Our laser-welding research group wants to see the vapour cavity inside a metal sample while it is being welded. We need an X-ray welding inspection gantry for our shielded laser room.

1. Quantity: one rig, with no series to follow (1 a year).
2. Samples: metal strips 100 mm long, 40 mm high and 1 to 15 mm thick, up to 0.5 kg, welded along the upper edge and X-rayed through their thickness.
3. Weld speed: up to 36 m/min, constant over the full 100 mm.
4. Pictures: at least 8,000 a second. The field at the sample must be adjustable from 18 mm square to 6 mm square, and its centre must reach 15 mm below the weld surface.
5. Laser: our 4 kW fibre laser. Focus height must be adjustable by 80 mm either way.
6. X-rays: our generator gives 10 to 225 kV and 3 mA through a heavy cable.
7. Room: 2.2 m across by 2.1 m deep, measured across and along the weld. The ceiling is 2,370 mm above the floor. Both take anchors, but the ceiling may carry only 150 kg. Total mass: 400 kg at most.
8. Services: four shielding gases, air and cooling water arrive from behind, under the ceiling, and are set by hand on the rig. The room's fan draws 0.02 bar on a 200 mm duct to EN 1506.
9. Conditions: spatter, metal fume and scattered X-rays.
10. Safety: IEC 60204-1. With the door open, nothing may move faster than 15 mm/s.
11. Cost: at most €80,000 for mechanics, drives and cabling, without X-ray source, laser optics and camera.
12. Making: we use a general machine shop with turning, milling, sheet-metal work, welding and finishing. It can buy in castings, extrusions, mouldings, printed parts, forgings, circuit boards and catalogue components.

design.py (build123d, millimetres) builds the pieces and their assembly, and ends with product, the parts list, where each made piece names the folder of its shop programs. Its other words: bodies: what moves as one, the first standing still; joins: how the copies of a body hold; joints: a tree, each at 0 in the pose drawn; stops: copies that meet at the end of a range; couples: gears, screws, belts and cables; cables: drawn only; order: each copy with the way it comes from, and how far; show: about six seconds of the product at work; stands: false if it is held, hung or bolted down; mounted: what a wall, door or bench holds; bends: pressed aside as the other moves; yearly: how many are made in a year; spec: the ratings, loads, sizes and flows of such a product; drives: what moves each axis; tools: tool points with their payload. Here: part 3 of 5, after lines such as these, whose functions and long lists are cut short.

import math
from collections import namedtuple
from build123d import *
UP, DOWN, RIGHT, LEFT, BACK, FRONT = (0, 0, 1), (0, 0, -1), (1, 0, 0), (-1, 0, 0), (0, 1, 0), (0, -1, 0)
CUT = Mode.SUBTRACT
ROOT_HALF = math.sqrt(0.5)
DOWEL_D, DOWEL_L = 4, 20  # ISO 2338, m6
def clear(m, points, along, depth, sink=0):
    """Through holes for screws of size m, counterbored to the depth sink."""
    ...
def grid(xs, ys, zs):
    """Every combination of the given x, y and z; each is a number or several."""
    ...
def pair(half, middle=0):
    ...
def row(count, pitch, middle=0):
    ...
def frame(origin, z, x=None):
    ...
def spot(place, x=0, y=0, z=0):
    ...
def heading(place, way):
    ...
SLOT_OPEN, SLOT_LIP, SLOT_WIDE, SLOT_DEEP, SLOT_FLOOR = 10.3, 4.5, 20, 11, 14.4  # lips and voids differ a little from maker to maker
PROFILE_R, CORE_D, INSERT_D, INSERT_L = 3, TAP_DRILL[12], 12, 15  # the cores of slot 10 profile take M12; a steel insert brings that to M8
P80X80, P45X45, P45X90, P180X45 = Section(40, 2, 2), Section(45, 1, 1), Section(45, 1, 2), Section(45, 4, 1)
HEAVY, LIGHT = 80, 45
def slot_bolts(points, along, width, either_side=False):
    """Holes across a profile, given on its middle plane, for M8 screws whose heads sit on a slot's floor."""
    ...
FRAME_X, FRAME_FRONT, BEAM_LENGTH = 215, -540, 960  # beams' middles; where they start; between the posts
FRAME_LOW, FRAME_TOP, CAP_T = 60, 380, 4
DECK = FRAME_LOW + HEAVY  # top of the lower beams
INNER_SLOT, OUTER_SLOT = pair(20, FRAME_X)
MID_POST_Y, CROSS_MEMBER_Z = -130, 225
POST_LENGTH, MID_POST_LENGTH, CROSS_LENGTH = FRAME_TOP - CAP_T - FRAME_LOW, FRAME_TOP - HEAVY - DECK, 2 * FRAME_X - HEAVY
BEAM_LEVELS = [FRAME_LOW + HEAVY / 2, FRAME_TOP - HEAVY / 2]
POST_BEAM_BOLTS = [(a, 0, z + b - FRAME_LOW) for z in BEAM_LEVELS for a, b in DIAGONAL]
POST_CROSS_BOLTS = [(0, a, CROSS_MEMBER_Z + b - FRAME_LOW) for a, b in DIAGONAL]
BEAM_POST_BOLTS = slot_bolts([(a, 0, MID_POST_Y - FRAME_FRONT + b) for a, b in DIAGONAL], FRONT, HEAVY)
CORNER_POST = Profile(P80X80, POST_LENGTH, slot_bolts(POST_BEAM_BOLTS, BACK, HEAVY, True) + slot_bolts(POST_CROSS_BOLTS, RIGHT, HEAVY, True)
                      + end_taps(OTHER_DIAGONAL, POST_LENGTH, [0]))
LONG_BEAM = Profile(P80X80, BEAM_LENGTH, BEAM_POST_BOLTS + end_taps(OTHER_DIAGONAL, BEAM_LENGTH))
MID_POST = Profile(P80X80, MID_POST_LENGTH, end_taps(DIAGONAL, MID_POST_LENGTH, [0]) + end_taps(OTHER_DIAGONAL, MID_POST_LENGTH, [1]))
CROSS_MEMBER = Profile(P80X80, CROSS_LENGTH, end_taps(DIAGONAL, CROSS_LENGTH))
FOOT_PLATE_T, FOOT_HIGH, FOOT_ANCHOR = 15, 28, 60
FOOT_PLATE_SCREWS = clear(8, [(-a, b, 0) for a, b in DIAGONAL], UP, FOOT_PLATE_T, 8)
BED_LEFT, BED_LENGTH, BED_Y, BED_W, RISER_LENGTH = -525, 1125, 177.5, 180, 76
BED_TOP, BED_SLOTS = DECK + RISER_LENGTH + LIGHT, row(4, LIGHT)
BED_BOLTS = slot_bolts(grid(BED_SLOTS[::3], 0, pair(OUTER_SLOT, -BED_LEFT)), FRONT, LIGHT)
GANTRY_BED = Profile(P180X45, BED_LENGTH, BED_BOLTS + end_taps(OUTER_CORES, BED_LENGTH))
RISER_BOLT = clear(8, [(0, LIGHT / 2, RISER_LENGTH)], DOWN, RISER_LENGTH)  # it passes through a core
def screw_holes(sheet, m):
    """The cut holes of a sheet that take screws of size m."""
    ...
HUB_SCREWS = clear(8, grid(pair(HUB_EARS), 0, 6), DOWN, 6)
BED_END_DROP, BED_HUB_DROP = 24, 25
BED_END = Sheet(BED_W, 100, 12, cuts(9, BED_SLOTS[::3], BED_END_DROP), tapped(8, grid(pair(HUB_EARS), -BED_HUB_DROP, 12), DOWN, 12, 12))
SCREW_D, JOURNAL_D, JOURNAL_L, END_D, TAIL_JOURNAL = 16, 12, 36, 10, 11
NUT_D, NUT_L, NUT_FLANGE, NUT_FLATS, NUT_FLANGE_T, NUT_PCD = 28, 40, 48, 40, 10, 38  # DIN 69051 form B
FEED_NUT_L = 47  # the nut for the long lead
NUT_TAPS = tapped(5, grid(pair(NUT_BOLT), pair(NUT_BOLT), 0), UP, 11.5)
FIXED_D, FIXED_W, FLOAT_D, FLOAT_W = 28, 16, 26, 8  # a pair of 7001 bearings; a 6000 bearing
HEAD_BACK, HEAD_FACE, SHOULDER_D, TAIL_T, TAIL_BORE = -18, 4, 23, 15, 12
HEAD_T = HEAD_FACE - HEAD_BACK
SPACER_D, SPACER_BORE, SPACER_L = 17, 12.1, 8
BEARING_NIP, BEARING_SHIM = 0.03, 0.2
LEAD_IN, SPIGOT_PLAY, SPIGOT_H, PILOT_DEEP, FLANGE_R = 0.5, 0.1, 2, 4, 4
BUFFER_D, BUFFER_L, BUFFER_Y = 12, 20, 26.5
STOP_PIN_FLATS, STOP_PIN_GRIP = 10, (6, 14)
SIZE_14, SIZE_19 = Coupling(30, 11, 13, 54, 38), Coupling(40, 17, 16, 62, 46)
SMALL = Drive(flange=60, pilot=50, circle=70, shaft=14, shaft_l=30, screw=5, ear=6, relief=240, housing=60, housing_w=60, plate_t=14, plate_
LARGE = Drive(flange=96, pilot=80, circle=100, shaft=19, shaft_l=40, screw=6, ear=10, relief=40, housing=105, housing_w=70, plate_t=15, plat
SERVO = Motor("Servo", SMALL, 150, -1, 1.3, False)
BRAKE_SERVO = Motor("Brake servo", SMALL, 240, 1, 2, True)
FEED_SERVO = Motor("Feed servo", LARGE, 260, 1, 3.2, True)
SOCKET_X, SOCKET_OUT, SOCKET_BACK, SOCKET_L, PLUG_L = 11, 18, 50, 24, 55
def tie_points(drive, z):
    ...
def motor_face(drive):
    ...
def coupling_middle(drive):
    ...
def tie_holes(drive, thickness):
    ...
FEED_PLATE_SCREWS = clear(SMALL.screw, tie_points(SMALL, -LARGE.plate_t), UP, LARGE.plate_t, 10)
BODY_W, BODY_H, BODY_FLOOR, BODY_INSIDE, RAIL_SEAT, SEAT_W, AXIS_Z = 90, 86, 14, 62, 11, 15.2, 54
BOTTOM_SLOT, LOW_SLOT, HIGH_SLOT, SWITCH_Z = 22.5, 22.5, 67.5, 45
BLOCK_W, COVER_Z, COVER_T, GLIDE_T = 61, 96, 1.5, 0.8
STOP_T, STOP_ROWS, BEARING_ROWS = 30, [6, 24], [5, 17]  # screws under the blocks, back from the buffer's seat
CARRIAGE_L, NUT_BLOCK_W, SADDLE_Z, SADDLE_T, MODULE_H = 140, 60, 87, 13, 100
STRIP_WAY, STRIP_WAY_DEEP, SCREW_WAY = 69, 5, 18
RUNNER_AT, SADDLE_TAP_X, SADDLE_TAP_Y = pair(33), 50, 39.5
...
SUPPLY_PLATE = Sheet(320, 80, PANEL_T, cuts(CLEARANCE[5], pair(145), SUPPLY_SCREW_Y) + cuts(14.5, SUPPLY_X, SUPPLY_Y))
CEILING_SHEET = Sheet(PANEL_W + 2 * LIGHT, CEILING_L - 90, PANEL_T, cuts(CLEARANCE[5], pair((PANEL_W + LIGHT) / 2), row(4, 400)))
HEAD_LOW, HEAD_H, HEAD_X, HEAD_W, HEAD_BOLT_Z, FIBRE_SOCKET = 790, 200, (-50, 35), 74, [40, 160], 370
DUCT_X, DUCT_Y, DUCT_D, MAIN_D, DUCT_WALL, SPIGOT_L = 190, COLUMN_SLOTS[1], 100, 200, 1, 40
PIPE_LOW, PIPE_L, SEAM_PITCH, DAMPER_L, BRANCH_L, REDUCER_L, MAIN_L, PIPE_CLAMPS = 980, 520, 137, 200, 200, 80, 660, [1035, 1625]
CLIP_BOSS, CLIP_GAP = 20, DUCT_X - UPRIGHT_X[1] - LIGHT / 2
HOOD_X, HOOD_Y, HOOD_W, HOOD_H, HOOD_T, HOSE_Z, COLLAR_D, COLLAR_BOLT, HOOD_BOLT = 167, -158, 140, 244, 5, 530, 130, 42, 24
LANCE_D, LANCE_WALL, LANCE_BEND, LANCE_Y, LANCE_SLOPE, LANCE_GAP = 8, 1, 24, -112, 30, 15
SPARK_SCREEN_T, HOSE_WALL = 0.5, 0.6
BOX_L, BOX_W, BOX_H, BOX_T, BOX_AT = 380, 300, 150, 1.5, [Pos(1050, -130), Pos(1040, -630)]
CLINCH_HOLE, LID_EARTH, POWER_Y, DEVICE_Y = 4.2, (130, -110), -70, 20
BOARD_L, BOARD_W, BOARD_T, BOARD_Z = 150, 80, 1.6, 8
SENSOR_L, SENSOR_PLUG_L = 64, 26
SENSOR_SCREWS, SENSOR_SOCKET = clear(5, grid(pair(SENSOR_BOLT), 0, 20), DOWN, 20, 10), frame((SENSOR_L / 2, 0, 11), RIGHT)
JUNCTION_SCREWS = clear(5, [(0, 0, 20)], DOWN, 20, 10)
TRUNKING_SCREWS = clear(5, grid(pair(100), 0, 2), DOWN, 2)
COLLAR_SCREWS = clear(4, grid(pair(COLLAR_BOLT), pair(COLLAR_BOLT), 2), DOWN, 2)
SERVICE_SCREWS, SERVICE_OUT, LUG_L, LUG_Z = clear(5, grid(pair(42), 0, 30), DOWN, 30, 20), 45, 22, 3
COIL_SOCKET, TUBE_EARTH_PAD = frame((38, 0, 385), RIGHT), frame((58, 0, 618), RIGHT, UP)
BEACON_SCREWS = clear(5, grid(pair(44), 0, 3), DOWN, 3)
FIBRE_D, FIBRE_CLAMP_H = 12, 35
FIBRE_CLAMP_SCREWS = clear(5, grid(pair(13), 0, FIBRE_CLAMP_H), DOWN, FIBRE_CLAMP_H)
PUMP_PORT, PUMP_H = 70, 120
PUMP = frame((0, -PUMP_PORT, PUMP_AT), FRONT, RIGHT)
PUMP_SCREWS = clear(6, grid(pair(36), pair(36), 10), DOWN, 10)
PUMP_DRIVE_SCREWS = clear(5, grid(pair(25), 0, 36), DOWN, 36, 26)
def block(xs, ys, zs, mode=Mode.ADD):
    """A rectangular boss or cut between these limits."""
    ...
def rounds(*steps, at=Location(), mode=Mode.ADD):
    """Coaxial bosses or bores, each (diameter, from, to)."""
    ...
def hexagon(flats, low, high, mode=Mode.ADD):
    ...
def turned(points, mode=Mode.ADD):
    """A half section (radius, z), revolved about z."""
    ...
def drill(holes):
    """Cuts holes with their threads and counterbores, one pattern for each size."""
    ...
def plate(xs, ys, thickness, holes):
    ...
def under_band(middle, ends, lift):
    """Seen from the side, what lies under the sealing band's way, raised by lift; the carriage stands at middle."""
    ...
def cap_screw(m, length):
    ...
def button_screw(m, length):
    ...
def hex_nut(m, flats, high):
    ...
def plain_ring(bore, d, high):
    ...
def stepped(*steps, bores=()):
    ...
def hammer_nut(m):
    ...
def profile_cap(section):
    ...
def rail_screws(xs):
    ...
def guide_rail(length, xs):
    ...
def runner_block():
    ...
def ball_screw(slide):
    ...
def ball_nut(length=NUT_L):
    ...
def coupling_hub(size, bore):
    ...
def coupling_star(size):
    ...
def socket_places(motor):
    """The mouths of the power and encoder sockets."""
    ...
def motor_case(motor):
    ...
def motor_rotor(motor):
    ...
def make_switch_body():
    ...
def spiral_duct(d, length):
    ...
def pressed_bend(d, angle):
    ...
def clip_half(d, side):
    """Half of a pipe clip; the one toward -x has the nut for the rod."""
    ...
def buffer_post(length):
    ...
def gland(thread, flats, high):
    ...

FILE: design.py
def make_sealing_band():
    ends = (HEAD_BACK, FEED.end + TAIL_T)
    with BuildPart() as band:  # it is sold flat; the wave travels with the carriage, and is drawn where that stands
        extrude(under_band(FEED.carriage, ends, BAND_T), BAND_W / 2, both=True)
        extrude(under_band(FEED.carriage, ends, 0), BAND_W / 2, both=True, mode=CUT)
        drill(clear(3, grid(BAND_ENDS, pair(COVER_SCREW), BAND_Z), UP, BAND_T))
    return band.part


def make_magnetic_tape():
    return plate((FEED.start, FEED.end), pair((BAND_W - BODY_INSIDE) / 4), TAPE_T, [])


def make_spark_screen():
    with BuildPart() as screen:
        with BuildSketch() as meshes:  # the wires are drawn far coarser than they are woven
            with GridLocations(12, 12, 8, 8):
                Rectangle(11, 11)
            Circle(DUCT_D / 2 - 1, mode=Mode.INTERSECT)
        rounds((COLLAR_D, 0, SPARK_SCREEN_T))
        extrude(meshes.sketch, SPARK_SCREEN_T, mode=CUT)
        drill(COLLAR_SCREWS)
    return screen.part


def fibre_clamp_half(zs):
    with BuildPart() as half:
        block(pair(21), pair(15), zs)
        rounds((FIBRE_D, -15, 15), at=frame((0, 0, FIBRE_CLAMP_H / 2), BACK), mode=CUT)
        drill(FIBRE_CLAMP_SCREWS)
    return half.part


def make_fibre_clamp():
    return fibre_clamp_half((0, FIBRE_CLAMP_H / 2))


def make_fibre_clamp_cap():
    return fibre_clamp_half((FIBRE_CLAMP_H / 2, FIBRE_CLAMP_H))


def make_warning_beacon():
    with BuildPart() as beacon:
        with BuildSketch():
            SlotOverall(104, 70)
        extrude(amount=3)
        rounds((66, 3, 180), (70, 3, 45), (70, 48, 90), (70, 93, 135), (70, 138, 172))  # base, two lamps, horn
        drill(BEACON_SCREWS)
    return beacon.part


def make_enabling_switch():
    with BuildPart() as grip:
        block((35, 57), (-65, 35), (4, 34))
        fillet(grip.edges().filter_by(Axis.Z).group_by(Axis.X)[-1], 18)
    return grip.part


def make_mode_key():
    with BuildPart() as key:
        rounds((22, 0, 6))
        block(pair(1), pair(9), (6, 26))
    return key.part


def make_grease_nipple():
    with BuildPart() as nipple:
        turned([(0, -5), (3, -5), (3, 3), (2.2, 5), (2.2, 6), (3.25, 7.5), (3.25, 8.5), (2, 10), (0, 10)])
        hexagon(7, 0, 3)
    return nipple.part


def make_lance_union():
    with BuildPart() as union:
        rounds((14, -16, 22))
        hexagon(17, 0, 5)
        rounds((LANCE_D, -16, 0), (LANCE_D - 2 * LANCE_WALL, 0, 22), mode=CUT)
    return union.part


def make_circular_level():
    return stepped((30, 0, 14), bores=[(22, 13, 14)])


def make_core_insert():
    return stepped((INSERT_D, -INSERT_L, 0), bores=[(8, -INSERT_L, 0)])


def make_dowel():
    return stepped((DOWEL_D, 0, DOWEL_L))


def make_jaw_pin():
    return stepped((JAW_PIN_D, 0, VICE_DEEP))


def make_bearing_shim():
    return plain_ring(SHOULDER_D, FIXED_D - SPIGOT_PLAY, BEARING_SHIM)


def make_bearer_shim():
    return plate(pair(15), pair(BEARER_W / 2), BEARER_SHIM, clear(8, [(0, 0, 0)], UP, BEARER_SHIM))


def make_long_label_plate():
    return plate(pair(38), pair(4.5), 1, [])


def make_flowmeter_plate():
    return plate(pair(12), pair(13), 1, [])


def make_sample():
    return plate(pair(SAMPLE_L / 2), pair(SAMPLE_H / 2), SAMPLE_T, [])


def make_hammer_nut_m8():
    return hammer_nut(8)


def make_hammer_nut_m5():
    return hammer_nut(5)


def make_post_cap():
    return profile_cap(P80X80)


def make_ram_cap():
    return profile_cap(P45X90)


def make_joist_cap():
    return profile_cap(P45X90)


def make_upright_cap():
    return profile_cap(P180X45)


def make_arm_cap():
    return profile_cap(P45X45)


def make_contact_washer():
    return plain_ring(5.3, 16, 1.2)


def make_lid_nut():
    return stepped((CLINCH_HOLE, -0.9, 0), (6.3, 0, 1.5), bores=[(3, -0.9, 1.5)])


def make_glide_strip():
    return plate(pair(CARRIAGE_L / 2), pair(12), GLIDE_T, [])


def make_clip_spacer():
    return plain_ring(8.4, 25, CLIP_GAP - DUCT_D / 2 - CLIP_BOSS)


def make_nut_m12():
    return hex_nut(12, 18, 10.8)


def make_nut_m8():
    return hex_nut(8, 13, 6.8)

def make_washer_m8():
    return plain_ring(8.4, 16, 1.6)


def make_fixed_bearing_outer():
    return plain_ring(17.2, FIXED_D, FIXED_W)


def make_fixed_bearing_inner():
    return plain_ring(JOURNAL_D, 17.1, FIXED_W)


def make_floating_bearing_outer():
    return stepped((FLOAT_D, 0, FLOAT_W), bores=[(15.2, 0, FLOAT_W), (22.05, 1.98, 6.02)])


def make_floating_bearing_inner():
    return stepped((15, 0, FLOAT_W), (22, 2, 6), bores=[(END_D, 0, FLOAT_W)])


def make_lock_nut():
    return hex_nut(JOURNAL_D, 19, SPACER_L)


def make_screw_hub():
    return coupling_hub(SIZE_14, END_D)


def make_feed_screw_hub():
    return coupling_hub(SIZE_19, END_D)


def make_motor_hub():
    return coupling_hub(SIZE_14, SMALL.shaft)


def make_feed_motor_hub():
    return coupling_hub(SIZE_19, LARGE.shaft)


def make_coupling_star():
    return coupling_star(SIZE_14)


def make_feed_coupling_star():
    return coupling_star(SIZE_19)


def make_motor_plug():
    return stepped((21, 0, 20), (19, 20, 42), (15, 42, PLUG_L), bores=[(17, 0, 10.5)])


def make_buffer():
    return stepped((4, -8, 0), (BUFFER_D, 0, BUFFER_L))


def make_stop_pin():
    with BuildPart() as pin:
        rounds((4, -8, 0), (BUFFER_D, 0, BUFFER_L))
        for side in (-1, 1):  # flats for the spanner
            block((side * STOP_PIN_FLATS / 2, side * BUFFER_D), pair(BUFFER_D), STOP_PIN_GRIP, CUT)
    return pin.part


def make_buffer_post_60():
    return buffer_post(TUBE_LIFT.spacer)


def make_buffer_post_20():
    return buffer_post(DETECTOR_LIFT.spacer)


def make_limit_switch():
    return stepped((8, -SWITCH_REACH, 5), (10, 5, 13))


def make_switch_nut_m8():
    return hex_nut(8, 12, 3)


def make_high_voltage_plug():
    return stepped((44, 0, 60), (50, 60, 90), (30, 90, 200))


def make_scintillator():
    return stepped((SCINTILLATOR_D, 0, SCINTILLATOR_T))


def make_scintillator_cushion():
    return plain_ring(SCREEN_WINDOW + 2, SCINTILLATOR_D, CUSHION_T)


def make_sensor_plug():
    return stepped((17, 0, SENSOR_PLUG_L), bores=[(12, 0, 10.5)])


def make_image_intensifier():
    return stepped((80, 0, 25), (BARREL_D, 25, 140), (80, 140, RELAY_X - INTENSIFIER_X), (42, 140, RELAY_X - INTENSIFIER_X + 6), bores=[(42, 0, 9)])


def make_relay_lens():
    return stepped((60, 0, CAMERA_X - RELAY_X), (70, 25, 55), (70, 85, 115), (42, 115, CAMERA_X - RELAY_X + 6), bores=[(42, 0, 9)])


def make_collimator():
    return stepped((56, HEAD_H, 310), (62, 250, 270), (30, 310, FIBRE_SOCKET))


def make_gauge_dial():
    with BuildPart() as dial:
        rounds((36, 3, 5))
        rounds((4, 3, 5), mode=CUT)
        with Locations((0, 0, 5)), PolarLocations(15, 11, -45, 270, endpoint=True):  # a tick to the bar
            Box(3.5, 0.7, 0.6, mode=CUT)
    return dial.part


def make_flowmeter_glass():
    with BuildPart() as glass:
        rounds((14, 0, 130))
        with Locations(*grid(0, -7, row(10, 12, 65))):  # a tick to 5 l/min
            Box(14, 1, 0.7, mode=CUT)
    return glass.part


def make_flowmeter_knob():
    return stepped((22, 0, 10), (19, 10, 28))


def make_button_body():
    return make_switch_body()


def make_button_cap():
    return stepped((16, -2, 9), (24, 9, 12))


def make_label_plate():
    return plate(pair(18), pair(4.5), 1, [])


def make_panel_nut_m30():
    return plain_ring(30, 36, 6)


def make_valve_nut_m30():
    return hex_nut(30, 34, 6)


def make_panel_nut_m22():
    return hex_nut(22, 26, 4)


def make_panel_nut_m12():
    return hex_nut(12, 17, 4)


def make_push_in_fitting():
    return stepped((14, -14, 0), (19, 0, 5), (12, 5, 20))


def make_union_nut_m14():
    return hex_nut(14, 17, 4)


def make_data_socket():
    return gland(25, 33, 22)


def make_tube_socket():
    return gland(25, 33, 26)


def make_signal_socket():
    return gland(50, 58, 24)


def make_gland_nut_m25():
    return hex_nut(25, 30, 4)


def make_conduit_gland():
    return gland(50, 60, 45)


def make_cabinet_socket():
    return gland(50, 58, 28)


def make_gland_nut_m50():
    return hex_nut(50, 58, 6)


def make_board_standoff():
    return plain_ring(3, 4.2, BOARD_Z)


def make_stop_button():
    return stepped((20, 0, 14), (30, 14, 28))


def make_duct_pipe():
    return spiral_duct(DUCT_D, PIPE_L)


def make_branch_pipe():
    return plain_ring(DUCT_D, DUCT_D + 2 * DUCT_WALL, BRANCH_L)


def make_main_duct():
    return spiral_duct(MAIN_D, MAIN_L)


def make_duct_bend():
    return pressed_bend(DUCT_D, 45)


def make_main_bend():
    return pressed_bend(MAIN_D, 90)


def make_hose_clip():
    return plain_ring(DUCT_D + 2 * (DUCT_WALL + HOSE_WALL), DUCT_D + 2 * (DUCT_WALL + HOSE_WALL) + 1.4, 12)


def make_pipe_clip_strap():
    return clip_half(DUCT_D, 1)


def make_main_clip_strap():
    return clip_half(MAIN_D, 1)


def make_pipe_clip():
    return clip_half(DUCT_D, -1)


def make_main_clip():
    return clip_half(MAIN_D, -1)


def make_arm_ball_nut():
    return ball_nut()


def make_arm_rail():
    return guide_rail(ARM.rail, ARM.rail_holes)


def make_arm_runner():
    return runner_block()


def make_arm_screw():
    return ball_screw(ARM)


def make_brake_servo_case():
    return motor_case(BRAKE_SERVO)


def make_brake_servo_rotor():
    return motor_rotor(BRAKE_SERVO)


def make_button_screw_m3x6():
    return button_screw(3, 6)


def make_button_screw_m3x8():
    return button_screw(3, 8)


def make_button_screw_m4x8():
    return button_screw(4, 8)


def make_button_screw_m5x12():
    return button_screw(5, 12)


def make_cross_ball_nut():
    return ball_nut()


def make_cross_rail():
    return guide_rail(CROSS.rail, CROSS.rail_holes)


def make_cross_runner():
    return runner_block()


def make_cross_screw():
    return ball_screw(CROSS)


def make_detector_lift_ball_nut():
    return ball_nut()


def make_detector_lift_rail():
    return guide_rail(DETECTOR_LIFT.rail, DETECTOR_LIFT.rail_holes)


def make_detector_lift_runner():
    return runner_block()


def make_detector_lift_screw():
    return ball_screw(DETECTOR_LIFT)


def make_feed_ball_nut():
    return ball_nut(FEED_NUT_L)


def make_feed_rail():
    return guide_rail(FEED.rail, FEED.rail_holes)


def make_feed_runner():
    return runner_block()


def make_feed_screw():
    return ball_screw(FEED)


def make_feed_servo_case():
    return motor_case(FEED_SERVO)


def make_feed_servo_rotor():
    return motor_rotor(FEED_SERVO)


def make_focus_ball_nut():
    return ball_nut()


def make_focus_rail():
    return guide_rail(FOCUS.rail, FOCUS.rail_holes)


def make_focus_runner():
    return runner_block()


def make_focus_screw():
    return ball_screw(FOCUS)


def make_outrigger_rail():
    return guide_rail(OUTRIGGER_L, OUTRIGGER_HOLES)


def make_outrigger_runner():
    return runner_block()


def make_rod_m8x50():
    return stepped((8, -50, 0))


def make_rod_m8x80():
    return stepped((8, -80, 0))


def make_screw_m4x16():
    return cap_screw(4, 16)


def make_screw_m4x20():
    return cap_screw(4, 20)


def make_screw_m5x10():
    return cap_screw(5, 10)


def make_screw_m5x120():
    return cap_screw(5, 120)


def make_screw_m5x16():
    return cap_screw(5, 16)


def make_screw_m5x20():
    return cap_screw(5, 20)


def make_screw_m5x45():
    return cap_screw(5, 45)


def make_screw_m5x60():
    return cap_screw(5, 60)


def make_screw_m5x90():
    return cap_screw(5, 90)


def make_screw_m6x16():
    return cap_screw(6, 16)


def make_screw_m6x20():
    return cap_screw(6, 20)


def make_screw_m6x50():
    return cap_screw(6, 50)


def make_screw_m8x100():
    return cap_screw(8, 100)


def make_screw_m8x120():
    return cap_screw(8, 120)


def make_screw_m8x16():
    return cap_screw(8, 16)


def make_screw_m8x20():
    return cap_screw(8, 20)


def make_screw_m8x25():
    return cap_screw(8, 25)


def make_screw_m8x30():
    return cap_screw(8, 30)


def make_screw_m8x35():
    return cap_screw(8, 35)


def make_screw_m8x55():
    return cap_screw(8, 55)


def make_screw_m8x65():
    return cap_screw(8, 65)


def make_screw_m8x80():
    return cap_screw(8, 80)


def make_screw_m8x90():
    return cap_screw(8, 90)


def make_servo_case():
    return motor_case(SERVO)


def make_servo_rotor():
    return motor_rotor(SERVO)


def make_tube_lift_ball_nut():
    return ball_nut()


def make_tube_lift_rail():
    return guide_rail(TUBE_LIFT.rail, TUBE_LIFT.rail_holes)


def make_tube_lift_runner():
    return runner_block()


def make_tube_lift_screw():
    return ball_screw(TUBE_LIFT)


# ================================================================ where each copy stands, in the order of assembly
PLACES, BODIES, JOINS, GROUPS = {}, {"frame": []}, [], []
JOINTS, STOPS, COUPLES, DRIVES, CABLES, BENDS, LEADS = [], [], [], [], [], [], {}
ALONG_SCREW = frame((0, 0, 0), RIGHT, BACK)  # from a module's frame to its screw's


def join(first, second, kind):
    JOINS.append([first, second, kind])


class Bench:
    """A sub-assembly and its steps. The way that a piece comes from is given in the piece's own frame."""

    def __init__(self, name, body="frame"):
        self.name, self.body, self.steps = name, body, []

    def copy(self, piece, place, body=None):
        PLACES.setdefault(piece, []).append(place)
        name = f"{piece}-{len(PLACES[piece])}"
        BODIES.setdefault(body or self.body, []).append(name)
        return name

    def step(self, names, place, way, travel, **more):
        self.steps.append({"put": names, "from": heading(place, way), "travel": travel, **more})
        return names

    def put(self, piece, place, way=UP, travel=80, body=None):
        return self.step([self.copy(piece, place, body)], place, way, travel)[0]

    def unit(self, parts, place, way=UP, travel=80):
        """The parts of one bought unit: each a name, or (name, its place in the unit, its body)."""
        parts = [(part, Location(), None) if isinstance(part, str) else part for part in parts]
        return self.step([self.copy(piece, place * inside, body) for piece, inside, body in parts], place, way, travel)

    def take(self, other, place=Location(), way=UP, travel=300):
        GROUPS.append({"group": other.name, "steps": other.steps})
        self.step(["@" + other.name], place, way, travel)

    def bar(self, piece, profile, place, way=UP, travel=80):
        """A slotted profile, whose inserts are screwed in beforehand."""
        bench = Bench(f"{piece.lower()} {len(PLACES.get(piece, [])) + 1} with inserts", self.body)
        name = bench.put(piece, place)
        for along in (UP, DOWN):
            if seats := [place * frame(h.at, -Vector(along)) for h in profile.holes if h.thread and h.along == along]:
                bench.step([bench.copy("Core insert", at) for at in seats], seats[0], UP, INSERT_L + 2)
        self.take(bench, place, way, travel)
        return name

    def dowels(self, place, holes, into, way=UP):
        """Drives dowels in, until they stand half out of these holes."""
        seats = [place * frame(h.at, -Vector(h.along)) * Pos(0, 0, -DOWEL_L / 2) for h in holes]
        for pin in self.step([self.copy("Dowel", at) for at in seats], seats[0], way, DOWEL_L + HEAD_T):
            join(pin, into, "press")

    def screws(self, screw, place, holes, body=None):
        length = float(screw.rpartition("x")[2])
        for along in dict.fromkeys(hole.along for hole in holes):
            seats = [place * frame(Vector(h.at) + Vector(along) * h.sink, -Vector(along)) for h in holes if h.along == along]
            self.step([self.copy(screw, at, body) for at in seats], seats[0], UP, length + max(h.sink for h in holes) + 2)

    def twist_in(self, piece, place, body=None):
        """A hammer head goes into its slot and is turned a quarter."""
        turn = {"at": place.position, "axis": heading(place, UP), "angle": 90}
        return self.step([self.copy(piece, place, body)], place, UP, 15, turn=turn)[0]

    def nuts(self, m, place, holes, slot, body=None):
        """Hammer nuts under these holes, in slots that run the given way."""
        for h in holes:
            self.twist_in(f"Hammer nut M{m}", place * frame(Vector(h.at) + Vector(h.along) * (h.depth + SLOT_LIP), -Vector(h.along), slot), body)

    def fit(self, piece, place, screw, holes, way=UP, travel=80, body=None, slot=None):
        """Puts a piece, or a sub-assembly, and screws it down; on a profile, into hammer nuts."""
        if slot:
            self.nuts(int(screw.split("M")[-1][0]), place, holes, slot, body)
        name = self.take(piece, place, way, travel) if isinstance(piece, Bench) else self.put(piece, place, way, travel, body)
        self.screws(screw, place, holes, body)
        return name


def cable(d, finish, *runs, bend=None):
    """A cable along runs (body, corners), its corners rounded; it hangs free between two runs."""
    through = []
    for body, corners in runs:
        points = [Vector(p) for p in corners]
        legs = [b - a for a, b in zip(points, points[1:])]
        halves = [0] + [math.tan(math.radians(a.get_angle(b)) / 2) for a, b in zip(legs, legs[1:])] + [0]
        fitting = [0.98 * leg.length / max(a + b, 1e-6) for leg, a, b in zip(legs, halves, halves[1:])]
        through.append([body, points[0], legs[0].normalized()])
        for k, (before, after) in enumerate(zip(legs, legs[1:]), 1):
            reach = halves[k] * min(bend or 5 * d, fitting[k - 1], fitting[k])
            if reach > 0.5:
                through += [[body, points[k] + leg.normalized() * side * reach, leg.normalized()] for leg, side in ((before, -1), (after, 1))]
        through.append([body, points[-1], legs[-1].normalized()])
    CABLES.append({"d": d, "finish": finish, "through": through})


def leaving(port, straight):
    return [port.position, spot(port, z=straight)]


def entering(port, straight):
    return leaving(port, straight)[::-1]


def lug_end(place):
    return place * frame((LUG_L, 0, LUG_Z), RIGHT)


def earth_lugs(bench, place, turns):
    """A toothed washer, which bites into the metal, and on it a lug at each turn; gives the top of the stack and the lugs' ends."""
    bench.put("Contact washer", place, travel=15)
    lugs = [place * Pos(0, 0, 1.2 + k) * Rot(0, 0, turn) for k, turn in enumerate(turns)]
    for at in lugs:
        bench.put("Earth lug", at, travel=15)
    return lugs[-1] * Pos(0, 0, 1), [lug_end(at) for at in lugs]


def earth_stud(bench, place, turns):
    """A screw through a spot that is masked against the powder, with a toothed washer, a lug at each turn and a lock nut; gives the lugs' ends."""
    bench.put("Button screw M5x12", place * frame((0, 0, -BOX_T), DOWN), travel=15)
    top, ends = earth_lugs(bench, place, turns)
    bench.put("Earth nut", top, travel=15)
    return ends


def earth_screw(bench, place, slot=None, turns=(0,)):
    """Lugs under a screw, in a tapped hole or on a slot; gives their ends."""
    if slot:
        bench.nuts(5, place, clear(5, [(0, 0, 0)], DOWN, 0), slot)
    top, ends = earth_lugs(bench, place, turns)
    bench.put("Button screw M5x12", top, travel=15)
    return ends


def buffer_on(bench, post, place, piece="Buffer"):
    if post:
        bench.put(f"Buffer post {post}", place, travel=20)
    return bench.put(piece, place * Pos(0, 0, post), travel=20)


def tail_on(bench, slide, piece, axis):
    """The tail plate goes over the floating bearing with its buffer already on it; gives the buffer."""
    tail = Bench(slide.label.lower() + " tail", bench.body)
    tail.put(piece, axis * Pos(0, 0, slide.end))
    stop = "Stop pin" if slide in (CROSS, TUBE_LIFT) else "Buffer"  # where vice and X-ray tube close on each other, the stop is hard
    buffer = buffer_on(tail, slide.spacer + slide.tail, axis * frame((0, BUFFER_Y, slide.end), DOWN), stop)
    bench.take(tail, axis, UP, 100)
    return buffer


def spindle(slide, joint, axis, fixed, moving, head, holder, nut_at):
    """The ball screw with its nut block and bearings."""
    rotor = joint + " rotor"
    bench, parts = Bench(joint + " spindle", fixed), {}
    nut_place = axis * Pos(0, 0, nut_at)
    parts["screw"], parts["nut"] = bench.unit([(f"{slide.label} screw", Location(), rotor), (f"{slide.label} ball nut", Pos(0, 0, nut_at), moving)], axis)
    parts["holder"] = bench.fit(holder, nut_place, "Screw M5x20", clear(5, [(*h.at[:2], -NUT_FLANGE_T) for h in NUT_TAPS], UP, NUT_FLANGE_T), travel=slide.end + 20, body=moving)
    support = Bench(joint + " bearing", fixed)
    support.put(head, axis)
    support.unit(["Fixed bearing outer", ("Fixed bearing inner", Location(), rotor)], axis * Pos(0, 0, -FIXED_W), DOWN, 30)
    if slide is not FEED:
        parts["first buffer"] = buffer_on(support, slide.spacer, axis * Pos(0, BUFFER_Y, HEAD_FACE))
    bench.take(support, axis, DOWN, 200)
    bench.put("Spacer ring", axis * Pos(0, 0, -FIXED_W - SPACER_L), DOWN, body=rotor)
    bench.put("Lock nut", axis * Pos(0, 0, -FIXED_W - 2 * SPACER_L), DOWN, body=rotor)
    bench.unit(["Floating bearing outer", ("Floating bearing inner", Location(), rotor)], axis * Pos(0, 0, slide.end), travel=20)
    join(bench.put("Circlip", axis * Pos(0, 0, slide.end + FLOAT_W), travel=10, body=rotor), parts["screw"], "snap")
    return bench, parts


def motorise(bench, slide, joint, axis, parts):
    """Coupling, housing and servo on the end of a mounted screw."""
    drive, rotor = slide.motor.drive, joint + " rotor"
    size = "Feed " if drive is LARGE else ""
    named = lambda piece: (size + piece).capitalize()
    bench.put("Bearing shim", axis * Pos(0, 0, -FIXED_W - BEARING_SHIM), DOWN, 130)
    bench.put(named("coupling housing"), axis * Pos(0, 0, HEAD_BACK) * Rot(0, 0, 90 if slide is FEED else 180), DOWN, 130)  # the window faces the open side
    hub, _, motor_hub = bench.unit([(named("screw hub"), Location(), rotor), (named("coupling star"), Location(), rotor), (named("motor hub"), Rot(180, 0, 90), rotor)],
                                   axis * Pos(0, 0, coupling_middle(drive)), DOWN)
    plate_place = axis * Pos(0, 0, HEAD_BACK - drive.housing)
    bench.put(named("motor plate"), plate_place, DOWN)
    if drive is LARGE:
        bench.screws("Screw M5x120", plate_place, FEED_PLATE_SCREWS)
    motor = axis * Pos(0, 0, motor_face(drive)) * Rot(0, 0, 180 if slide.spacer or slide is FEED else 0)
    parts["motor"] = bench.unit([f"{slide.motor.name} case", (f"{slide.motor.name} rotor", Location(), rotor)], motor, DOWN)
    if drive is SMALL:
        bench.screws("Screw M5x90", motor, tie_holes(drive, drive.ear))
    else:  # each screw comes sideways into its pocket in the motor's corner
        for x, y, z in tie_points(drive, -drive.ear):
            bench.steps.append({"put": [bench.copy("Screw M6x20", motor * frame((x, y, z), DOWN))], "path": [heading(motor, (0, 0, -22)), heading(motor, (x, y, 0))]})
    join(hub, parts["screw"], "clamp")
    join(motor_hub, parts["motor"][1], "clamp")
    for socket in socket_places(slide.motor):
        bench.put("Motor plug", motor * socket, travel=20)
    LEADS[joint] = [motor * socket * Pos(0, 0, PLUG_L) for socket in socket_places(slide.motor)]


def switches(bench, slide, joint, wall, proud, slot):
    """Two limit switches and the reference switch in the side wall, wired to a five-pin junction."""
    junction, lead_z = wall * Pos(slide.junction, -JUNCTION_OFF), proud + 9
    for along, lane in zip(slide.switches, (5, -4, 4)):
        switch = Bench(f"{joint} switch at {along:g}", bench.body)
        switch.put("Limit switch", wall * Pos(along, 0, proud))
        switch.put("Switch nut M8", wall * Pos(along, 0), DOWN, 25)
        bench.take(switch, wall, UP, 25)
        side = math.copysign(1, slide.junction - along)
        corners = [(along + 5 * side, 0), (along + 16 * side, 0), (along + 32 * side, lane - JUNCTION_OFF), (slide.junction - side * JUNCTION_L / 2, lane - JUNCTION_OFF)]
        cable(3, "black rubber", (bench.body, [spot(wall, x, y, lead_z) for x, y in corners]))
    bench.fit("Switch junction", junction, "Screw M5x20", JUNCTION_SCREWS, slot=slot)
    LEADS[joint].append(junction * frame((-JUNCTION_L / 2, -4, lead_z), LEFT))


def declare(slide, joint, place, fixed, moving, parts, struck, inverted=False, after=None):
    """The slide, its rotor, stops and drive. Inverted: the carriage stands and the body travels."""
    along = heading(place, RIGHT)
    sense = round(sum(along))
    outward = -sense if inverted else sense
    ends = [-outward * slide.pose, outward * (slide.travel - slide.pose)]
    at = spot(place, slide.carriage, 0, TOWER_AXIS_Z if slide.spacer else AXIS_Z)
    on, moves = (moving, fixed) if inverted else (fixed, moving)
    JOINTS.append({"name": joint, "type": "slide", "on": on, "moves": moves, "at": at, "axis": along * sense, "range": sorted(ends), **({"after": after} if after else {})})
    JOINTS.append({"name": joint + " rotor", "type": "hinge", "on": fixed, "moves": joint + " rotor", "at": at - along * (slide.carriage + FIXED_W / 2), "axis": along * sense})
    COUPLES.append({"follows": joint + " rotor", "drive": joint, "ratio": (360 if inverted else -360) / slide.lead, "between": [parts["screw"], parts["nut"]], "unit": True})
    STOPS.extend({"joint": joint, "at": end, "between": [struck, parts[which]]} for end, which in zip(ends, ("first buffer", "last buffer")))
    thrust = 100 * int(2 * math.pi * 0.9 * slide.motor.torque * 1000 / slide.lead / 100)
    DRIVES.append({"joint": joint, "by": parts["motor"], "rated": thrust, "peak": 2 * thrust, "speed": 667 if slide is FEED else 200, "brake": slide.motor.brake})


def guide(bench, slide, place, runners, moving):
    rail = place * Pos(slide.middle, 0)
    bench.fit(f"{slide.label} rail", rail, "Screw M4x20", rail_screws(slide.rail_holes), travel=100)
    for x in runners:
        bench.put(f"{slide.label} runner", place * Pos(slide.carriage + x, 0), RIGHT, slide.rail, moving)


def close(bench, slide, place, height):
    bench.fit(f"{slide.label} cover", place * Pos((slide.end + TAIL_T + HEAD_BACK) / 2, 0, height), "Button screw M3x8", screw_holes(cover(slide), 3), RIGHT, slide.end + 60)


def seal(bench, place, carriage):
    """The feed's band; the carriage lifts it as it passes."""
    band = bench.put("Sealing band", place)
    for x in BAND_ENDS:
        bench.fit("Band clamp", place * Pos(x, 0, BAND_Z + BAND_T), "Button screw M3x8", screw_holes(BAND_CLAMP, 3))
    BENDS.extend([band, name] for name in carriage)


def module(slide, joint, place, fixed, moving, **more):
    """A single-rail axis in the 90 mm channel."""
    axis = place * Pos(0, 0, AXIS_Z) * ALONG_SCREW
    bench = Bench(joint + " module", fixed)
    body = bench.put(f"{slide.label} body", place)
    if slide is FEED:
        for y in pair((BAND_W + BODY_INSIDE) / 4):
            join(bench.put("Magnetic tape", place * Pos(0, y, BODY_H)), body, "glue")
    guide(bench, slide, place * Pos(0, 0, RAIL_SEAT), RUNNER_AT, moving)
    drive, parts = spindle(slide, joint, axis, fixed, moving, "Feed head plate" if slide is FEED else "Bearing block", "Nut block", slide.carriage - slide.half)
    bench.take(drive, place, UP, 120)
    bench.dowels(place, head_dowels(slide), body, UP if slide is FEED else DOWN)
    if slide is FEED:
        bench.screws("Screw M5x20", axis, FEED_HEAD_SCREWS)
        bench.put("Stop block", axis * Pos(0, 0, slide.stop - STOP_T), BACK, 100)
        parts["first buffer"] = buffer_on(bench, 0, axis * Pos(0, BUFFER_Y, slide.stop))
    bench.screws("Screw M5x10", place, floor_screws(slide))
    motorise(bench, slide, joint, axis, parts)
    if slide is not FEED:
        bench.fit("End cap", place * frame((slide.start, 0, BODY_H / 2), LEFT, FRONT), "Button screw M5x12", screw_holes(END_CAP, 5))
    parts["last buffer"] = tail_on(bench, slide, "Feed tail plate" if slide is FEED else "Tail plate", axis)
    bench.dowels(place, tail_dowels(slide), body)
    bench.screws("Screw M5x20", axis * Pos(0, 0, slide.end), TAIL_SCREWS)
    saddle_place = place * Pos(slide.carriage, 0, SADDLE_Z)  # both bearings are dowelled; the nut block finds its place sideways on the screw, and is tightened last
    saddle = bench.fit("Saddle", saddle_place, "Screw M5x60", SADDLE_SCREWS, body=moving)
    carriage = [parts["holder"], saddle, *bench.steps[-1]["put"]]
    bench.put("Grease nipple", saddle_place * NIPPLE, travel=15, body=moving)
    if slide is FEED:
        carriage.append(bench.put("Glide strip", place * Pos(slide.carriage, 0, MODULE_H - STRIP_WAY_DEEP), body=moving))  # the band rides on it
        join(carriage[-1], saddle, "glue")
        seal(bench, place, carriage)
    else:
        close(bench, slide, place, COVER_Z)
    switches(bench, slide, joint, place * frame((0, BODY_W / 2, SWITCH_Z), BACK, RIGHT), 0, RIGHT)
    declare(slide, joint, place, fixed, moving, parts, parts["holder"], **more)
    return bench


def tower(slide, joint, ground, moving):
    """A two-rail lift on its stand; gives the top of its carriage."""
    stand, stand_place = Bench(joint + " stand"), ground * frame((0, TOWER_BACK, STAND_FOOT.t + STAND_H / 2), FRONT, RIGHT)
    join(stand.put("Stand foot", ground), stand.put("Stand", stand_place, BACK), "weld")  # 4 mm MAG fillets; none on the face that takes the tower
    rig.fit(stand, ground, "Screw M8x20", screw_holes(STAND_FOOT, 8), travel=200, slot=RIGHT)
    place = ground * frame((0, TOWER_BACK, STAND_FOOT.t + TAIL_T + slide.end), BACK, DOWN)
    axis = place * Pos(0, 0, TOWER_AXIS_Z) * ALONG_SCREW
    bench = Bench(joint + " tower")
    body = bench.put(f"{slide.label} body", place)
    for y in pair(TOWER_RAIL):
        guide(bench, slide, place * Pos(0, y, TOWER_FLOOR), TOWER_RUNNER_AT, moving)
    drive, parts = spindle(slide, joint, axis, "frame", moving, "Tower head plate", "Tower nut block", slide.carriage - TOWER_BLOCK_L / 2)
    bench.take(drive, axis, BACK, 100)
    bench.dowels(place, head_dowels(slide), body)
    bench.screws("Screw M6x20", axis, TOWER_HEAD_SCREWS)
    motorise(bench, slide, joint, axis, parts)
    parts["last buffer"] = tail_on(bench, slide, "Tower tail plate", axis)
    bench.dowels(place, tail_dowels(slide), body)
    bench.screws("Screw M6x20", axis * Pos(0, 0, slide.end), TOWER_TAIL_SCREWS)
    carriage_place = place * Pos(slide.carriage, 0, TOWER_RUNNER_TOP)
    carriage = bench.fit("Tower carriage", carriage_place, "Screw M5x20", TOWER_RUNNER_SCREWS, body=moving)
    bench.screws("Screw M6x16", carriage_place, TOWER_BLOCK_SCREWS, moving)
    close(bench, slide, place, TOWER_COVER_Z)
    if slide is TUBE_LIFT:
        bench.fit("Tower side plate", place * frame((slide.middle, TOWER_W / 2, TOWER_COVER_Z / 2), BACK, RIGHT), "Button screw M4x8", screw_holes(SIDE_PLATE, 4))
    switches(bench, slide, joint, place * frame((0, -TOWER_W / 2, TOWER_SWITCH_Z), FRONT, RIGHT), SWITCH_REACH - TOWER_WALL, None)
    declare(slide, joint, place, "frame", moving, parts, carriage)
    rig.fit(bench, stand_place, "Screw M8x16", screw_holes(STAND, 8), DOWN, 300)
    return place * Pos(slide.carriage, 0, TOWER_H)


def clamp_down(bench, place, alongs):
    """Short clamp bars on both sides of a module; their hammer nuts are in place."""
    for at in clamp_places(place, alongs):
        bench.fit("Clamp bar", at, "Screw M8x35", CLAMP_HOLES, BACK, 8)


def clamp_places(place, alongs):
    return [place * Pos(x, 0) * Rot(0, 0, turn) * Pos(0, CLAMP_Y) for x in alongs for turn in (0, 180)]


def long_beam(x, z, upper):
    place = frame((x, FRAME_FRONT, z), BACK, LEFT if upper else RIGHT)
    return rig.bar("Long beam", LONG_BEAM, place, BACK, 200), place


def bolt_to_posts(x, z):
    for y, way in zip(POST_Y, (BACK, FRONT)):
        rig.screws("Screw M8x90", Pos(x, y, FRAME_LOW), slot_bolts([p for p in POST_BEAM_BOLTS if abs(p[2] + FRAME_LOW - z) < HEAVY / 2], way, HEAVY))


# ---- the lower frame
rig = Bench("rig")
POST_Y = [FRAME_FRONT - HEAVY / 2, FRAME_FRONT + BEAM_LENGTH + HEAVY / 2]
for x, inward in zip(pair(FRAME_X), (RIGHT, LEFT)):
    if x < 0:
        low_beam = long_beam(x, BEAM_LEVELS[0], False)[1]
    for y in POST_Y:
        rig.bar("Corner post", CORNER_POST, Pos(x, y, FRAME_LOW), travel=400)
        join(rig.put("Post cap", Pos(x, y, FRAME_TOP - CAP_T)), f"Corner post-{len(PLACES['Corner post'])}", "press")
        rig.fit("Foot plate", Pos(x, y, FRAME_LOW - FOOT_PLATE_T), "Screw M8x20", FOOT_PLATE_SCREWS, DOWN)
        foot = Bench(f"foot {len(PLACES['Corner post'])}")
        foot.put("Levelling foot", Pos(x, y) * Rot(0, 0, 180 * (y < 0)))
        foot.put("Nut M12", Pos(x, y, FRAME_LOW - FOOT_PLATE_T - 10.8))
        rig.take(foot, way=DOWN, travel=80)
        if x < 0:
            rig.bar("Cross member", CROSS_MEMBER, frame((-CROSS_LENGTH / 2, y, CROSS_MEMBER_Z), RIGHT, BACK))
        rig.screws("Screw M8x90", Pos(x, y, FRAME_LOW), slot_bolts(POST_CROSS_BOLTS, inward, HEAVY))
    if x > 0:
        low_beam = long_beam(x, BEAM_LEVELS[0], False)[1]
    bolt_to_posts(x, BEAM_LEVELS[0])
    rig.bar("Mid post", MID_POST, Pos(x, MID_POST_Y, DECK), travel=300)
    rig.screws("Screw M8x90", low_beam, BEAM_POST_BOLTS)
join(rig.put("Circular level", Pos(-FRAME_X, POST_Y[0] + HEAVY / 4, FRAME_TOP)), "Post cap-1", "glue")
BASE_HUB = frame((INNER_SLOT, -300, DECK), UP, BACK)
rig.fit("Connector hub", BASE_HUB, "Screw M8x16", HUB_SCREWS, travel=300, slot=RIGHT)
BASE_EARTH, BASE_TO_TUBE = earth_screw(rig, frame((INNER_SLOT, -420, DECK), UP, LEFT), BACK, (0, -50))
SERVICE = frame((100, POST_Y[1] + HEAVY / 2, CROSS_MEMBER_Z + HEAVY / 4), BACK, RIGHT)
rig.fit("Service coupler", SERVICE, "Screw M5x20", SERVICE_SCREWS, slot=RIGHT)

# ---- the cross axis and its two outrigger rails
CROSS_PLACE = frame((FEED_X - CROSS_OFFSET + CROSS.carriage, 0, DECK), UP, LEFT)
CROSS_CLAMPS = pair(INNER_SLOT, CROSS_PLACE.position.X)
for at in clamp_places(CROSS_PLACE, CROSS_CLAMPS):
    rig.nuts(8, at, CLAMP_HOLES, BACK)
rig.take(module(CROSS, "sample across", CROSS_PLACE, "frame", "cross slide", after={"detector distance": 75}))
clamp_down(rig, CROSS_PLACE, CROSS_CLAMPS)
rig.fit("Cross table", Pos(FEED_X - CROSS_OFFSET, 0, DECK + MODULE_H), "Screw M6x16", saddle_screws(CROSS_TABLE_T), travel=200, body="cross slide")
for y in BEARER_Y:
    for x in pair(INNER_SLOT):
        rig.nuts(8, Pos(x, y, DECK), clear(8, [(0, 0, 0)], DOWN, 0), BACK)
        rig.put("Bearer shim", Pos(x, y, DECK))
    rig.fit("Rail bearer", Pos(0, y, DECK + BEARER_SHIM), "Screw M8x100", BEARER_SCREWS, travel=300)
    rig.fit("Outrigger rail", Pos(0, y, OUTRIGGER_Z), "Screw M4x20", rail_screws(OUTRIGGER_HOLES), travel=200)
    rig.put("Outrigger runner", Pos(FEED_X, y, OUTRIGGER_Z), LEFT, 300, "cross slide")
    rig.fit("Shoe", Pos(FEED_X, y, FEED_Z - SHOE_T), "Screw M5x16", SHOE_SCREWS, travel=200, body="cross slide")

# ---- the gantry bed
BED_PLACE = frame((BED_LEFT, BED_Y, BED_TOP - LIGHT / 2), RIGHT, BACK)
for x in pair(OUTER_SLOT):
    for turn in (0, 180):
        riser_place = Pos(x, BED_Y, DECK) * Rot(0, 0, turn) * Pos(0, LIGHT)
        rig.nuts(8, riser_place, RISER_BOLT, BACK)
        rig.put("Bed riser", riser_place, travel=300)
rig.bar("Gantry bed", GANTRY_BED, BED_PLACE, BACK, 300)
rig.screws("Screw M8x120", BED_PLACE, BED_BOLTS)
BED_ENDS = [frame((x, BED_Y, BED_TOP - LIGHT / 2 - BED_END_DROP), out, across) for x, out, across in ((BED_LEFT, LEFT, FRONT), (BED_LEFT + BED_LENGTH, RIGHT, BACK))]
for at in BED_ENDS:
    rig.fit("Bed end plate", at, "Screw M8x30", screw_holes(BED_END, 8))
BED_HUB = BED_ENDS[1] * Pos(0, -BED_HUB_DROP, BED_END.t)

rig.fit("Connector hub", BED_HUB, "Screw M8x16", HUB_SCREWS)
TRUNKING = frame((BED_LEFT + 135, BED_Y + BED_SLOTS[0], BED_TOP - LIGHT), DOWN, RIGHT)
rig.fit("Slotted trunking", TRUNKING, "Button screw M5x12", TRUNKING_SCREWS, slot=RIGHT)

# ---- the feed axis with the sample's vice
FEED_PLACE = frame((FEED_X, -FEED.middle, FEED_Z), UP, BACK)
rig.take(module(FEED, "weld feed", FEED_PLACE, "cross slide", "sample carriage"))
for at in clamp_places(FEED_PLACE, [FEED.middle + FEED_CLAMP_MIDDLE]):
    over_supports = [h for h in FEED_CLAMP_HOLES if round(spot(at, *h.at).Y) in (*BEARER_Y, 0)]
    rig.fit("Feed clamp bar", at, "Screw M8x35", over_supports, BACK, 30, "cross slide")
TRAY_PLACE = Pos(FEED_X + (BODY_W + SPATTER_TRAY.w) / 2 + 2 * SPATTER_TRAY.t, TRAY_Y, FEED_Z + HIGH_SLOT - TRAY_DROP - 2 * SPATTER_TRAY.t)
TRAY_FIXINGS = clear(5, grid(-SPATTER_TRAY.w / 2 - SPATTER_TRAY.t, TRAY_SCREWS, TRAY_DROP + 2 * SPATTER_TRAY.t), LEFT, SPATTER_TRAY.t)
rig.fit("Spatter tray", TRAY_PLACE, "Button screw M5x12", TRAY_FIXINGS, body="cross slide", slot=BACK)
SHIELD_PLACE = Pos(FEED_X - (BODY_W + SWITCH_SHIELD.w) / 2 - 2 * SWITCH_SHIELD.t, TRAY_Y, FEED_Z + HIGH_SLOT + SHIELD_DROP + SWITCH_SHIELD.t)
SHIELD_FIXINGS = clear(5, grid(SWITCH_SHIELD.w / 2 + SWITCH_SHIELD.t, SHIELD_SCREWS, -SHIELD_DROP - SWITCH_SHIELD.t), RIGHT, SWITCH_SHIELD.t)
rig.fit("Switch shield", SHIELD_PLACE, "Button screw M5x12", SHIELD_FIXINGS, LEFT, 30, "cross slide", BACK)
TABLE = FEED_PLACE * Pos(FEED.carriage, 0, MODULE_H)
VICE = TABLE * Pos(0, 0, TABLE_T + VICE_RISER_H)
vice = Bench("vice", "sample carriage")
vice.put("Sample table", TABLE)
vice.put("Vice riser", TABLE * Pos(0, 0, TABLE_T))
vice.put("Vice body", VICE)
vice.screws("Screw M8x80", TABLE, VICE_BOLTS)
for turn in (0, 180):
    BENDS.append(["Sealing band-1", vice.fit("Band guide", TABLE * Pos(0, 0, -MODULE_H) * Rot(0, 0, turn), "Screw M4x16", BAND_GUIDE_SCREWS, DOWN)])
rig.fit(vice, TABLE, "Screw M6x16", saddle_screws(TABLE_T), body=vice.body)
rig.put("Sample", VICE * frame((0, SAMPLE_T / 2, VICE_H - VICE_DEEP + SAMPLE_H / 2), FRONT, RIGHT), BACK, body=vice.body)
JAW = VICE * frame((0, -SAMPLE_T / 2, VICE_H - VICE_DEEP / 2), FRONT, RIGHT)
jaw = rig.put("Vice jaw", JAW, BACK, body=vice.body)
rig.put("Vice screw", JAW * Pos(0, -VICE_LOW / 2, JAW_T - JAW_POCKET), travel=30, body=vice.body)
for hole in JAW_PINS:
    join(rig.put("Jaw pin", JAW * frame(hole.at, hole.along), DOWN, 50, vice.body), jaw, "press")

# ---- the upper beams and the two towers
for x in pair(FRAME_X):
    rig.screws("Screw M8x90", long_beam(x, BEAM_LEVELS[1], True)[1], BEAM_POST_BOLTS)
    bolt_to_posts(x, BEAM_LEVELS[1])
TUBE_CARRIAGE = tower(TUBE_LIFT, "tube height", Pos(TUBE_TOWER_X, BED_Y, BED_TOP), "tube lift")
DETECTOR_CARRIAGE = tower(DETECTOR_LIFT, "detector height", Pos(DETECTOR_TOWER_X, BED_Y, BED_TOP) * Rot(0, 0, 180), "detector lift")

# ---- the X-ray tube in its cradle
cradle = Bench("tube cradle", "tube lift")
cradle.put("Tube shelf", Pos(SHELF_AT))
cradle.put("Tube gusset", Pos(SHELF_AT) * frame((GUSSET_X - MOUNT_T / 2, 0, SHELF_T), RIGHT, BACK), BACK)
cradle.screws("Screw M8x35", Pos(SHELF_AT), SHELF_GUSSET_SCREWS)
cradle.fit("Tube plate", TUBE_CARRIAGE, "Screw M8x25", TUBE_PLATE_SCREWS, DOWN)
outrigger = Bench("tube arm", cradle.body)
outrigger.bar("Tube arm", TUBE_ARM, TUBE * Pos(0, TUBE_ARM_DROP, TUBE_ARM_START))
join(outrigger.put("Arm cap", TUBE * Pos(0, TUBE_ARM_DROP, TUBE_ARM_START + TUBE_ARM_L)), "Tube arm-1", "press")
outrigger.nuts(8, Pos(SHELF_AT), SHELF_ARM_SCREWS, heading(TUBE, UP))
cradle.fit(outrigger, Pos(SHELF_AT), "Screw M8x30", SHELF_ARM_SCREWS)
for z in TUBE_RINGS:
    cradle.fit("Ring saddle", TUBE * Pos(0, 0, z), "Screw M8x25", RING_MOUNTS, FRONT)
rig.fit(cradle, TUBE_CARRIAGE, "Screw M8x20", CARRIAGE_SCREWS, travel=500, body=cradle.body)
source = Bench("X-ray tube", cradle.body)
for piece in ("Tube body", "Tube coil", "Tube nose"):
    source.put(piece, TUBE, DOWN)
source.fit("Vacuum pump", TUBE * PUMP, "Screw M6x20", PUMP_SCREWS)
source.fit("Pump drive", TUBE * PUMP * Pos(0, 0, PUMP_H), "Screw M5x20", PUMP_DRIVE_SCREWS)
TUBE_EARTH, = earth_screw(source, TUBE * TUBE_EARTH_PAD)
rig.take(source, TUBE, FRONT, 800)
for z in TUBE_RINGS:
    join(rig.fit("Ring cap", TUBE * Pos(0, 0, z), "Screw M6x50", RING_CAP_HOLES, FRONT, 300, cradle.body), "Tube body-1", "clamp")
join(rig.fit("Nose steady", STEADY, "Screw M5x45", STEADY_CLAMP, DOWN, 52, cradle.body), "Tube nose-1", "clamp")
rig.screws("Screw M8x25", STEADY, STEADY_MOUNT, cradle.body)
rig.fit("Window guard", Pos(APRON_AT), "Button screw M3x6", screw_holes(WINDOW_GUARD, 3), body=cradle.body)

# ---- the detector arm and the imaging chain under it
ARM_PLACE = frame((DETECTOR_TOWER_X + ARM.carriage, -LOW_SLOT, ARM_Z), BACK, LEFT)
OPTICS = frame((0, 0, BEAM_Z), RIGHT, BACK)
arm = module(ARM, "detector distance", ARM_PLACE, "detector arm", "detector lift", inverted=True)
arm.fit("Arm plate", DETECTOR_CARRIAGE, "Screw M6x16", ARM_PLATE_SCREWS, DOWN, body="detector lift")
for x in OPTIC_RINGS:
    arm.fit("Ring saddle", OPTICS * Pos(0, 0, x), "Screw M8x20", RING_MOUNTS, FRONT, slot=UP)
rig.fit(arm, DETECTOR_CARRIAGE, "Screw M8x20", CARRIAGE_SCREWS, travel=900, body="detector lift")
ARM_HUB = frame((ARM_HUB_X, 0, BEAM_Z + RING_H), DOWN, LEFT)
rig.fit("Connector hub", ARM_HUB, "Screw M8x16", HUB_SCREWS, LEFT, 200, arm.body, RIGHT)
SENSOR = ARM_PLACE * frame((ARM.end - SENSOR_BACK, SENSOR_RISE, 0), DOWN, LEFT)  # it measures the room in front of the arm
rig.fit("Distance sensor", SENSOR, "Screw M5x20", SENSOR_SCREWS, body=arm.body)
rig.put("Sensor plug", SENSOR * SENSOR_SOCKET, travel=20, body=arm.body)
chain = Bench("imaging chain", arm.body)
chain.put("Lens tube", OPTICS * Pos(0, 0, LENS_TUBE_X))
chain.fit("Scintillator frame", OPTICS * Pos(0, 0, SCREEN_X), "Screw M4x20", SCREEN_SCREWS, DOWN)
chain.put("Scintillator cushion", OPTICS * Pos(0, 0, SCREEN_X + SCREEN_RECESS - CUSHION_T), DOWN)
chain.put("Scintillator", OPTICS * Pos(0, 0, SCREEN_X + RETAINER_DEEP), DOWN)
chain.fit("Scintillator retainer", OPTICS * frame((0, 0, SCREEN_X + RETAINER_DEEP), DOWN, LEFT), "Button screw M3x6", RETAINER_SCREWS)
chain.fit("Spatter guard", OPTICS * frame((0, 0, SCREEN_X), DOWN, LEFT), "Button screw M3x8", screw_holes(SPATTER_GUARD, 3))
for piece, x in (("Telecentric lens", LENS_X), ("Image intensifier", INTENSIFIER_X), ("Relay lens", RELAY_X), ("Camera", CAMERA_X)):
    chain.put(piece, OPTICS * Pos(0, 0, x))
CAMERA_PLATE = Pos(CAMERA_X, 0, BEAM_Z + CAMERA_W / 2)
chain.fit("Camera plate", CAMERA_PLATE, "Screw M6x20", CAMERA_SCREWS)
rig.fit(chain, CAMERA_PLATE, "Screw M8x20", CAMERA_MOUNTS, DOWN, 60, arm.body, RIGHT)
for x, held in zip(OPTIC_RINGS, ("Lens tube-1", "Image intensifier-1")):
    join(rig.fit("Ring cap", OPTICS * Pos(0, 0, x), "Screw M6x50", RING_CAP_HOLES, FRONT, 70, arm.body), held, "clamp")

# ---- the column, built aside
column = Bench("column")
UPRIGHTS = [frame((x, COLUMN_Y, COLUMN_LOW), UP, BACK) for x in UPRIGHT_X]
PANELS = [frame((COLUMN_X, COLUMN_FRONT + PANEL_RECESS, z), FRONT, RIGHT) for z in (*PANEL_Z, CEILING_TOP - INFILL_H / 2)]
PANEL_SHEETS = [LOWER_PANEL, MIDDLE_PANEL, UPPER_PANEL, INFILL_PANEL]
for side, upright_place in zip((-1, 1), UPRIGHTS):
    bench = column if side < 0 else Bench("right upright")
    upright = bench.bar("Upright", UPRIGHT, upright_place)
    join(bench.put("Upright cap", upright_place * Rot(180, 0, 0)), upright, "press")
    for face, sheet in zip(PANELS, PANEL_SHEETS):
        for z in [face.position.Z + h.at[1] for h in screw_holes(sheet, 5) if h.at[0] * side > 0]:
            join(bench.twist_in("Fixing block", frame((COLUMN_X + side * PANEL_W / 2, COLUMN_SLOTS[0], z), (-side, 0, 0), UP)), upright, "clamp")
    if side < 0:
        for y, z in RUNGS:
            column.bar("Rung", RUNG, frame((COLUMN_X - PANEL_W / 2, y, z), RIGHT, BACK))
    else:
        column.take(bench, way=RIGHT)
    column.screws("Screw M8x55", upright_place, slot_bolts(RUNG_BOLTS, (0, side, 0), LIGHT))
for x in UPRIGHT_X:
    beam_place = frame((x, CEILING_FRONT, COLUMN_TOP + LIGHT), BACK, LEFT)
    column.bar("Ceiling beam", CEILING_BEAM, beam_place, BACK)
    column.screws("Screw M8x100", beam_place, CEILING_BOLTS)
    for y, out in ((COLUMN_FRONT, FRONT), (COLUMN_FRONT + COLUMN_DEEP, BACK)):
        corner = frame((x, y, COLUMN_TOP), DOWN, out)
        for hole, slot in zip(BRACKET_SCREWS, (RIGHT, UP)):
            column.nuts(8, corner, [hole], slot)
        column.fit("Corner bracket", corner, "Screw M8x16", BRACKET_SCREWS, (1, 0, 1))
        reach = BRACE_L * ROOT_HALF + CONNECTOR_L
        connectors = [corner * frame((0, 0, reach), RIGHT, DOWN), corner * frame((reach, 0, 0), UP, LEFT)]
        brace = Bench(f"brace {len(PLACES['Corner bracket'])}")
        brace.bar("Brace", BRACE, connectors[0] * BRACE_SEAT)
        for at in connectors:
            brace.put("Brace connector", at, (-1, 0, -1))
            brace.screws("Screw M8x25", at * BRACE_SEAT, clear(8, [(0, 0, -CAST_WALL)], UP, CAST_WALL))
            column.nuts(8, at, CONNECTOR_SCREWS, RIGHT)
        column.take(brace, corner, (1, 0, 1))
        for at in connectors:
            column.screws("Screw M8x16", at, CONNECTOR_SCREWS)
for y, inward in zip(JOIST_Y, (RIGHT, LEFT)):
    joist_place = frame((CEILING_LEFT, y, COLUMN_TOP + LIGHT), RIGHT, BACK)
    joist = column.fit("Ceiling joist", joist_place, "Screw M8x55", slot_bolts(JOIST_BOLTS, inward, LIGHT), BACK, 120)
    for at in (Rot(180, 0, 0), Pos(0, 0, CEILING_W)):
        join(column.put("Joist cap", joist_place * at), joist, "press")
    for x in pair(CEILING_W / 2 - ANCHOR_L / 2, CEILING_LEFT + CEILING_W / 2):
        column.fit("Anchor plate", Pos(x, y, CEILING_TOP) * Rot(0, 0, 180 * (x > 0)), "Screw M8x20", ANCHOR_SCREWS, slot=RIGHT)
SUPPLY = Pos(COLUMN_X, COLUMN_SLOTS[2] - SUPPLY_SCREW_Y, REAR_RUNGS[2] + LIGHT / 2)
SUPPLIES = [SUPPLY * frame((x, SUPPLY_Y, 0), DOWN) for x in SUPPLY_X]
inlets = Bench("supply inlets")
inlets.put("Supply plate", SUPPLY)
for at in SUPPLIES:
    inlets.put("Push-in fitting", at)
    inlets.put("Union nut M14", at * Pos(0, 0, -PANEL_T - 4), DOWN)
column.fit(inlets, SUPPLY, "Button screw M5x12", screw_holes(SUPPLY_PLATE, 5), travel=400, slot=RIGHT)
ROOF = Pos(COLUMN_X, CEILING_Y, CEILING_TOP)
column.fit("Ceiling sheet", ROOF, "Button screw M5x12", screw_holes(CEILING_SHEET, 5), slot=BACK)
FIBRE_CLAMP, BEACON = (frame((x, JOIST_Y[1], COLUMN_TOP), DOWN, RIGHT) for x in (FIBRE_X, BEACON_X))
column.nuts(5, FIBRE_CLAMP, FIBRE_CLAMP_SCREWS, RIGHT)
column.put("Fibre clamp", FIBRE_CLAMP)
column.fit("Fibre clamp cap", FIBRE_CLAMP, "Screw M5x45", FIBRE_CLAMP_SCREWS)
column.fit("Warning beacon", BEACON, "Button screw M5x12", BEACON_SCREWS, slot=RIGHT)
VALVES = [frame((COLUMN_X + x, COLUMN_SLOTS[2], REAR_RUNGS[1] - LIGHT / 2), DOWN, RIGHT) for x in FOUR]
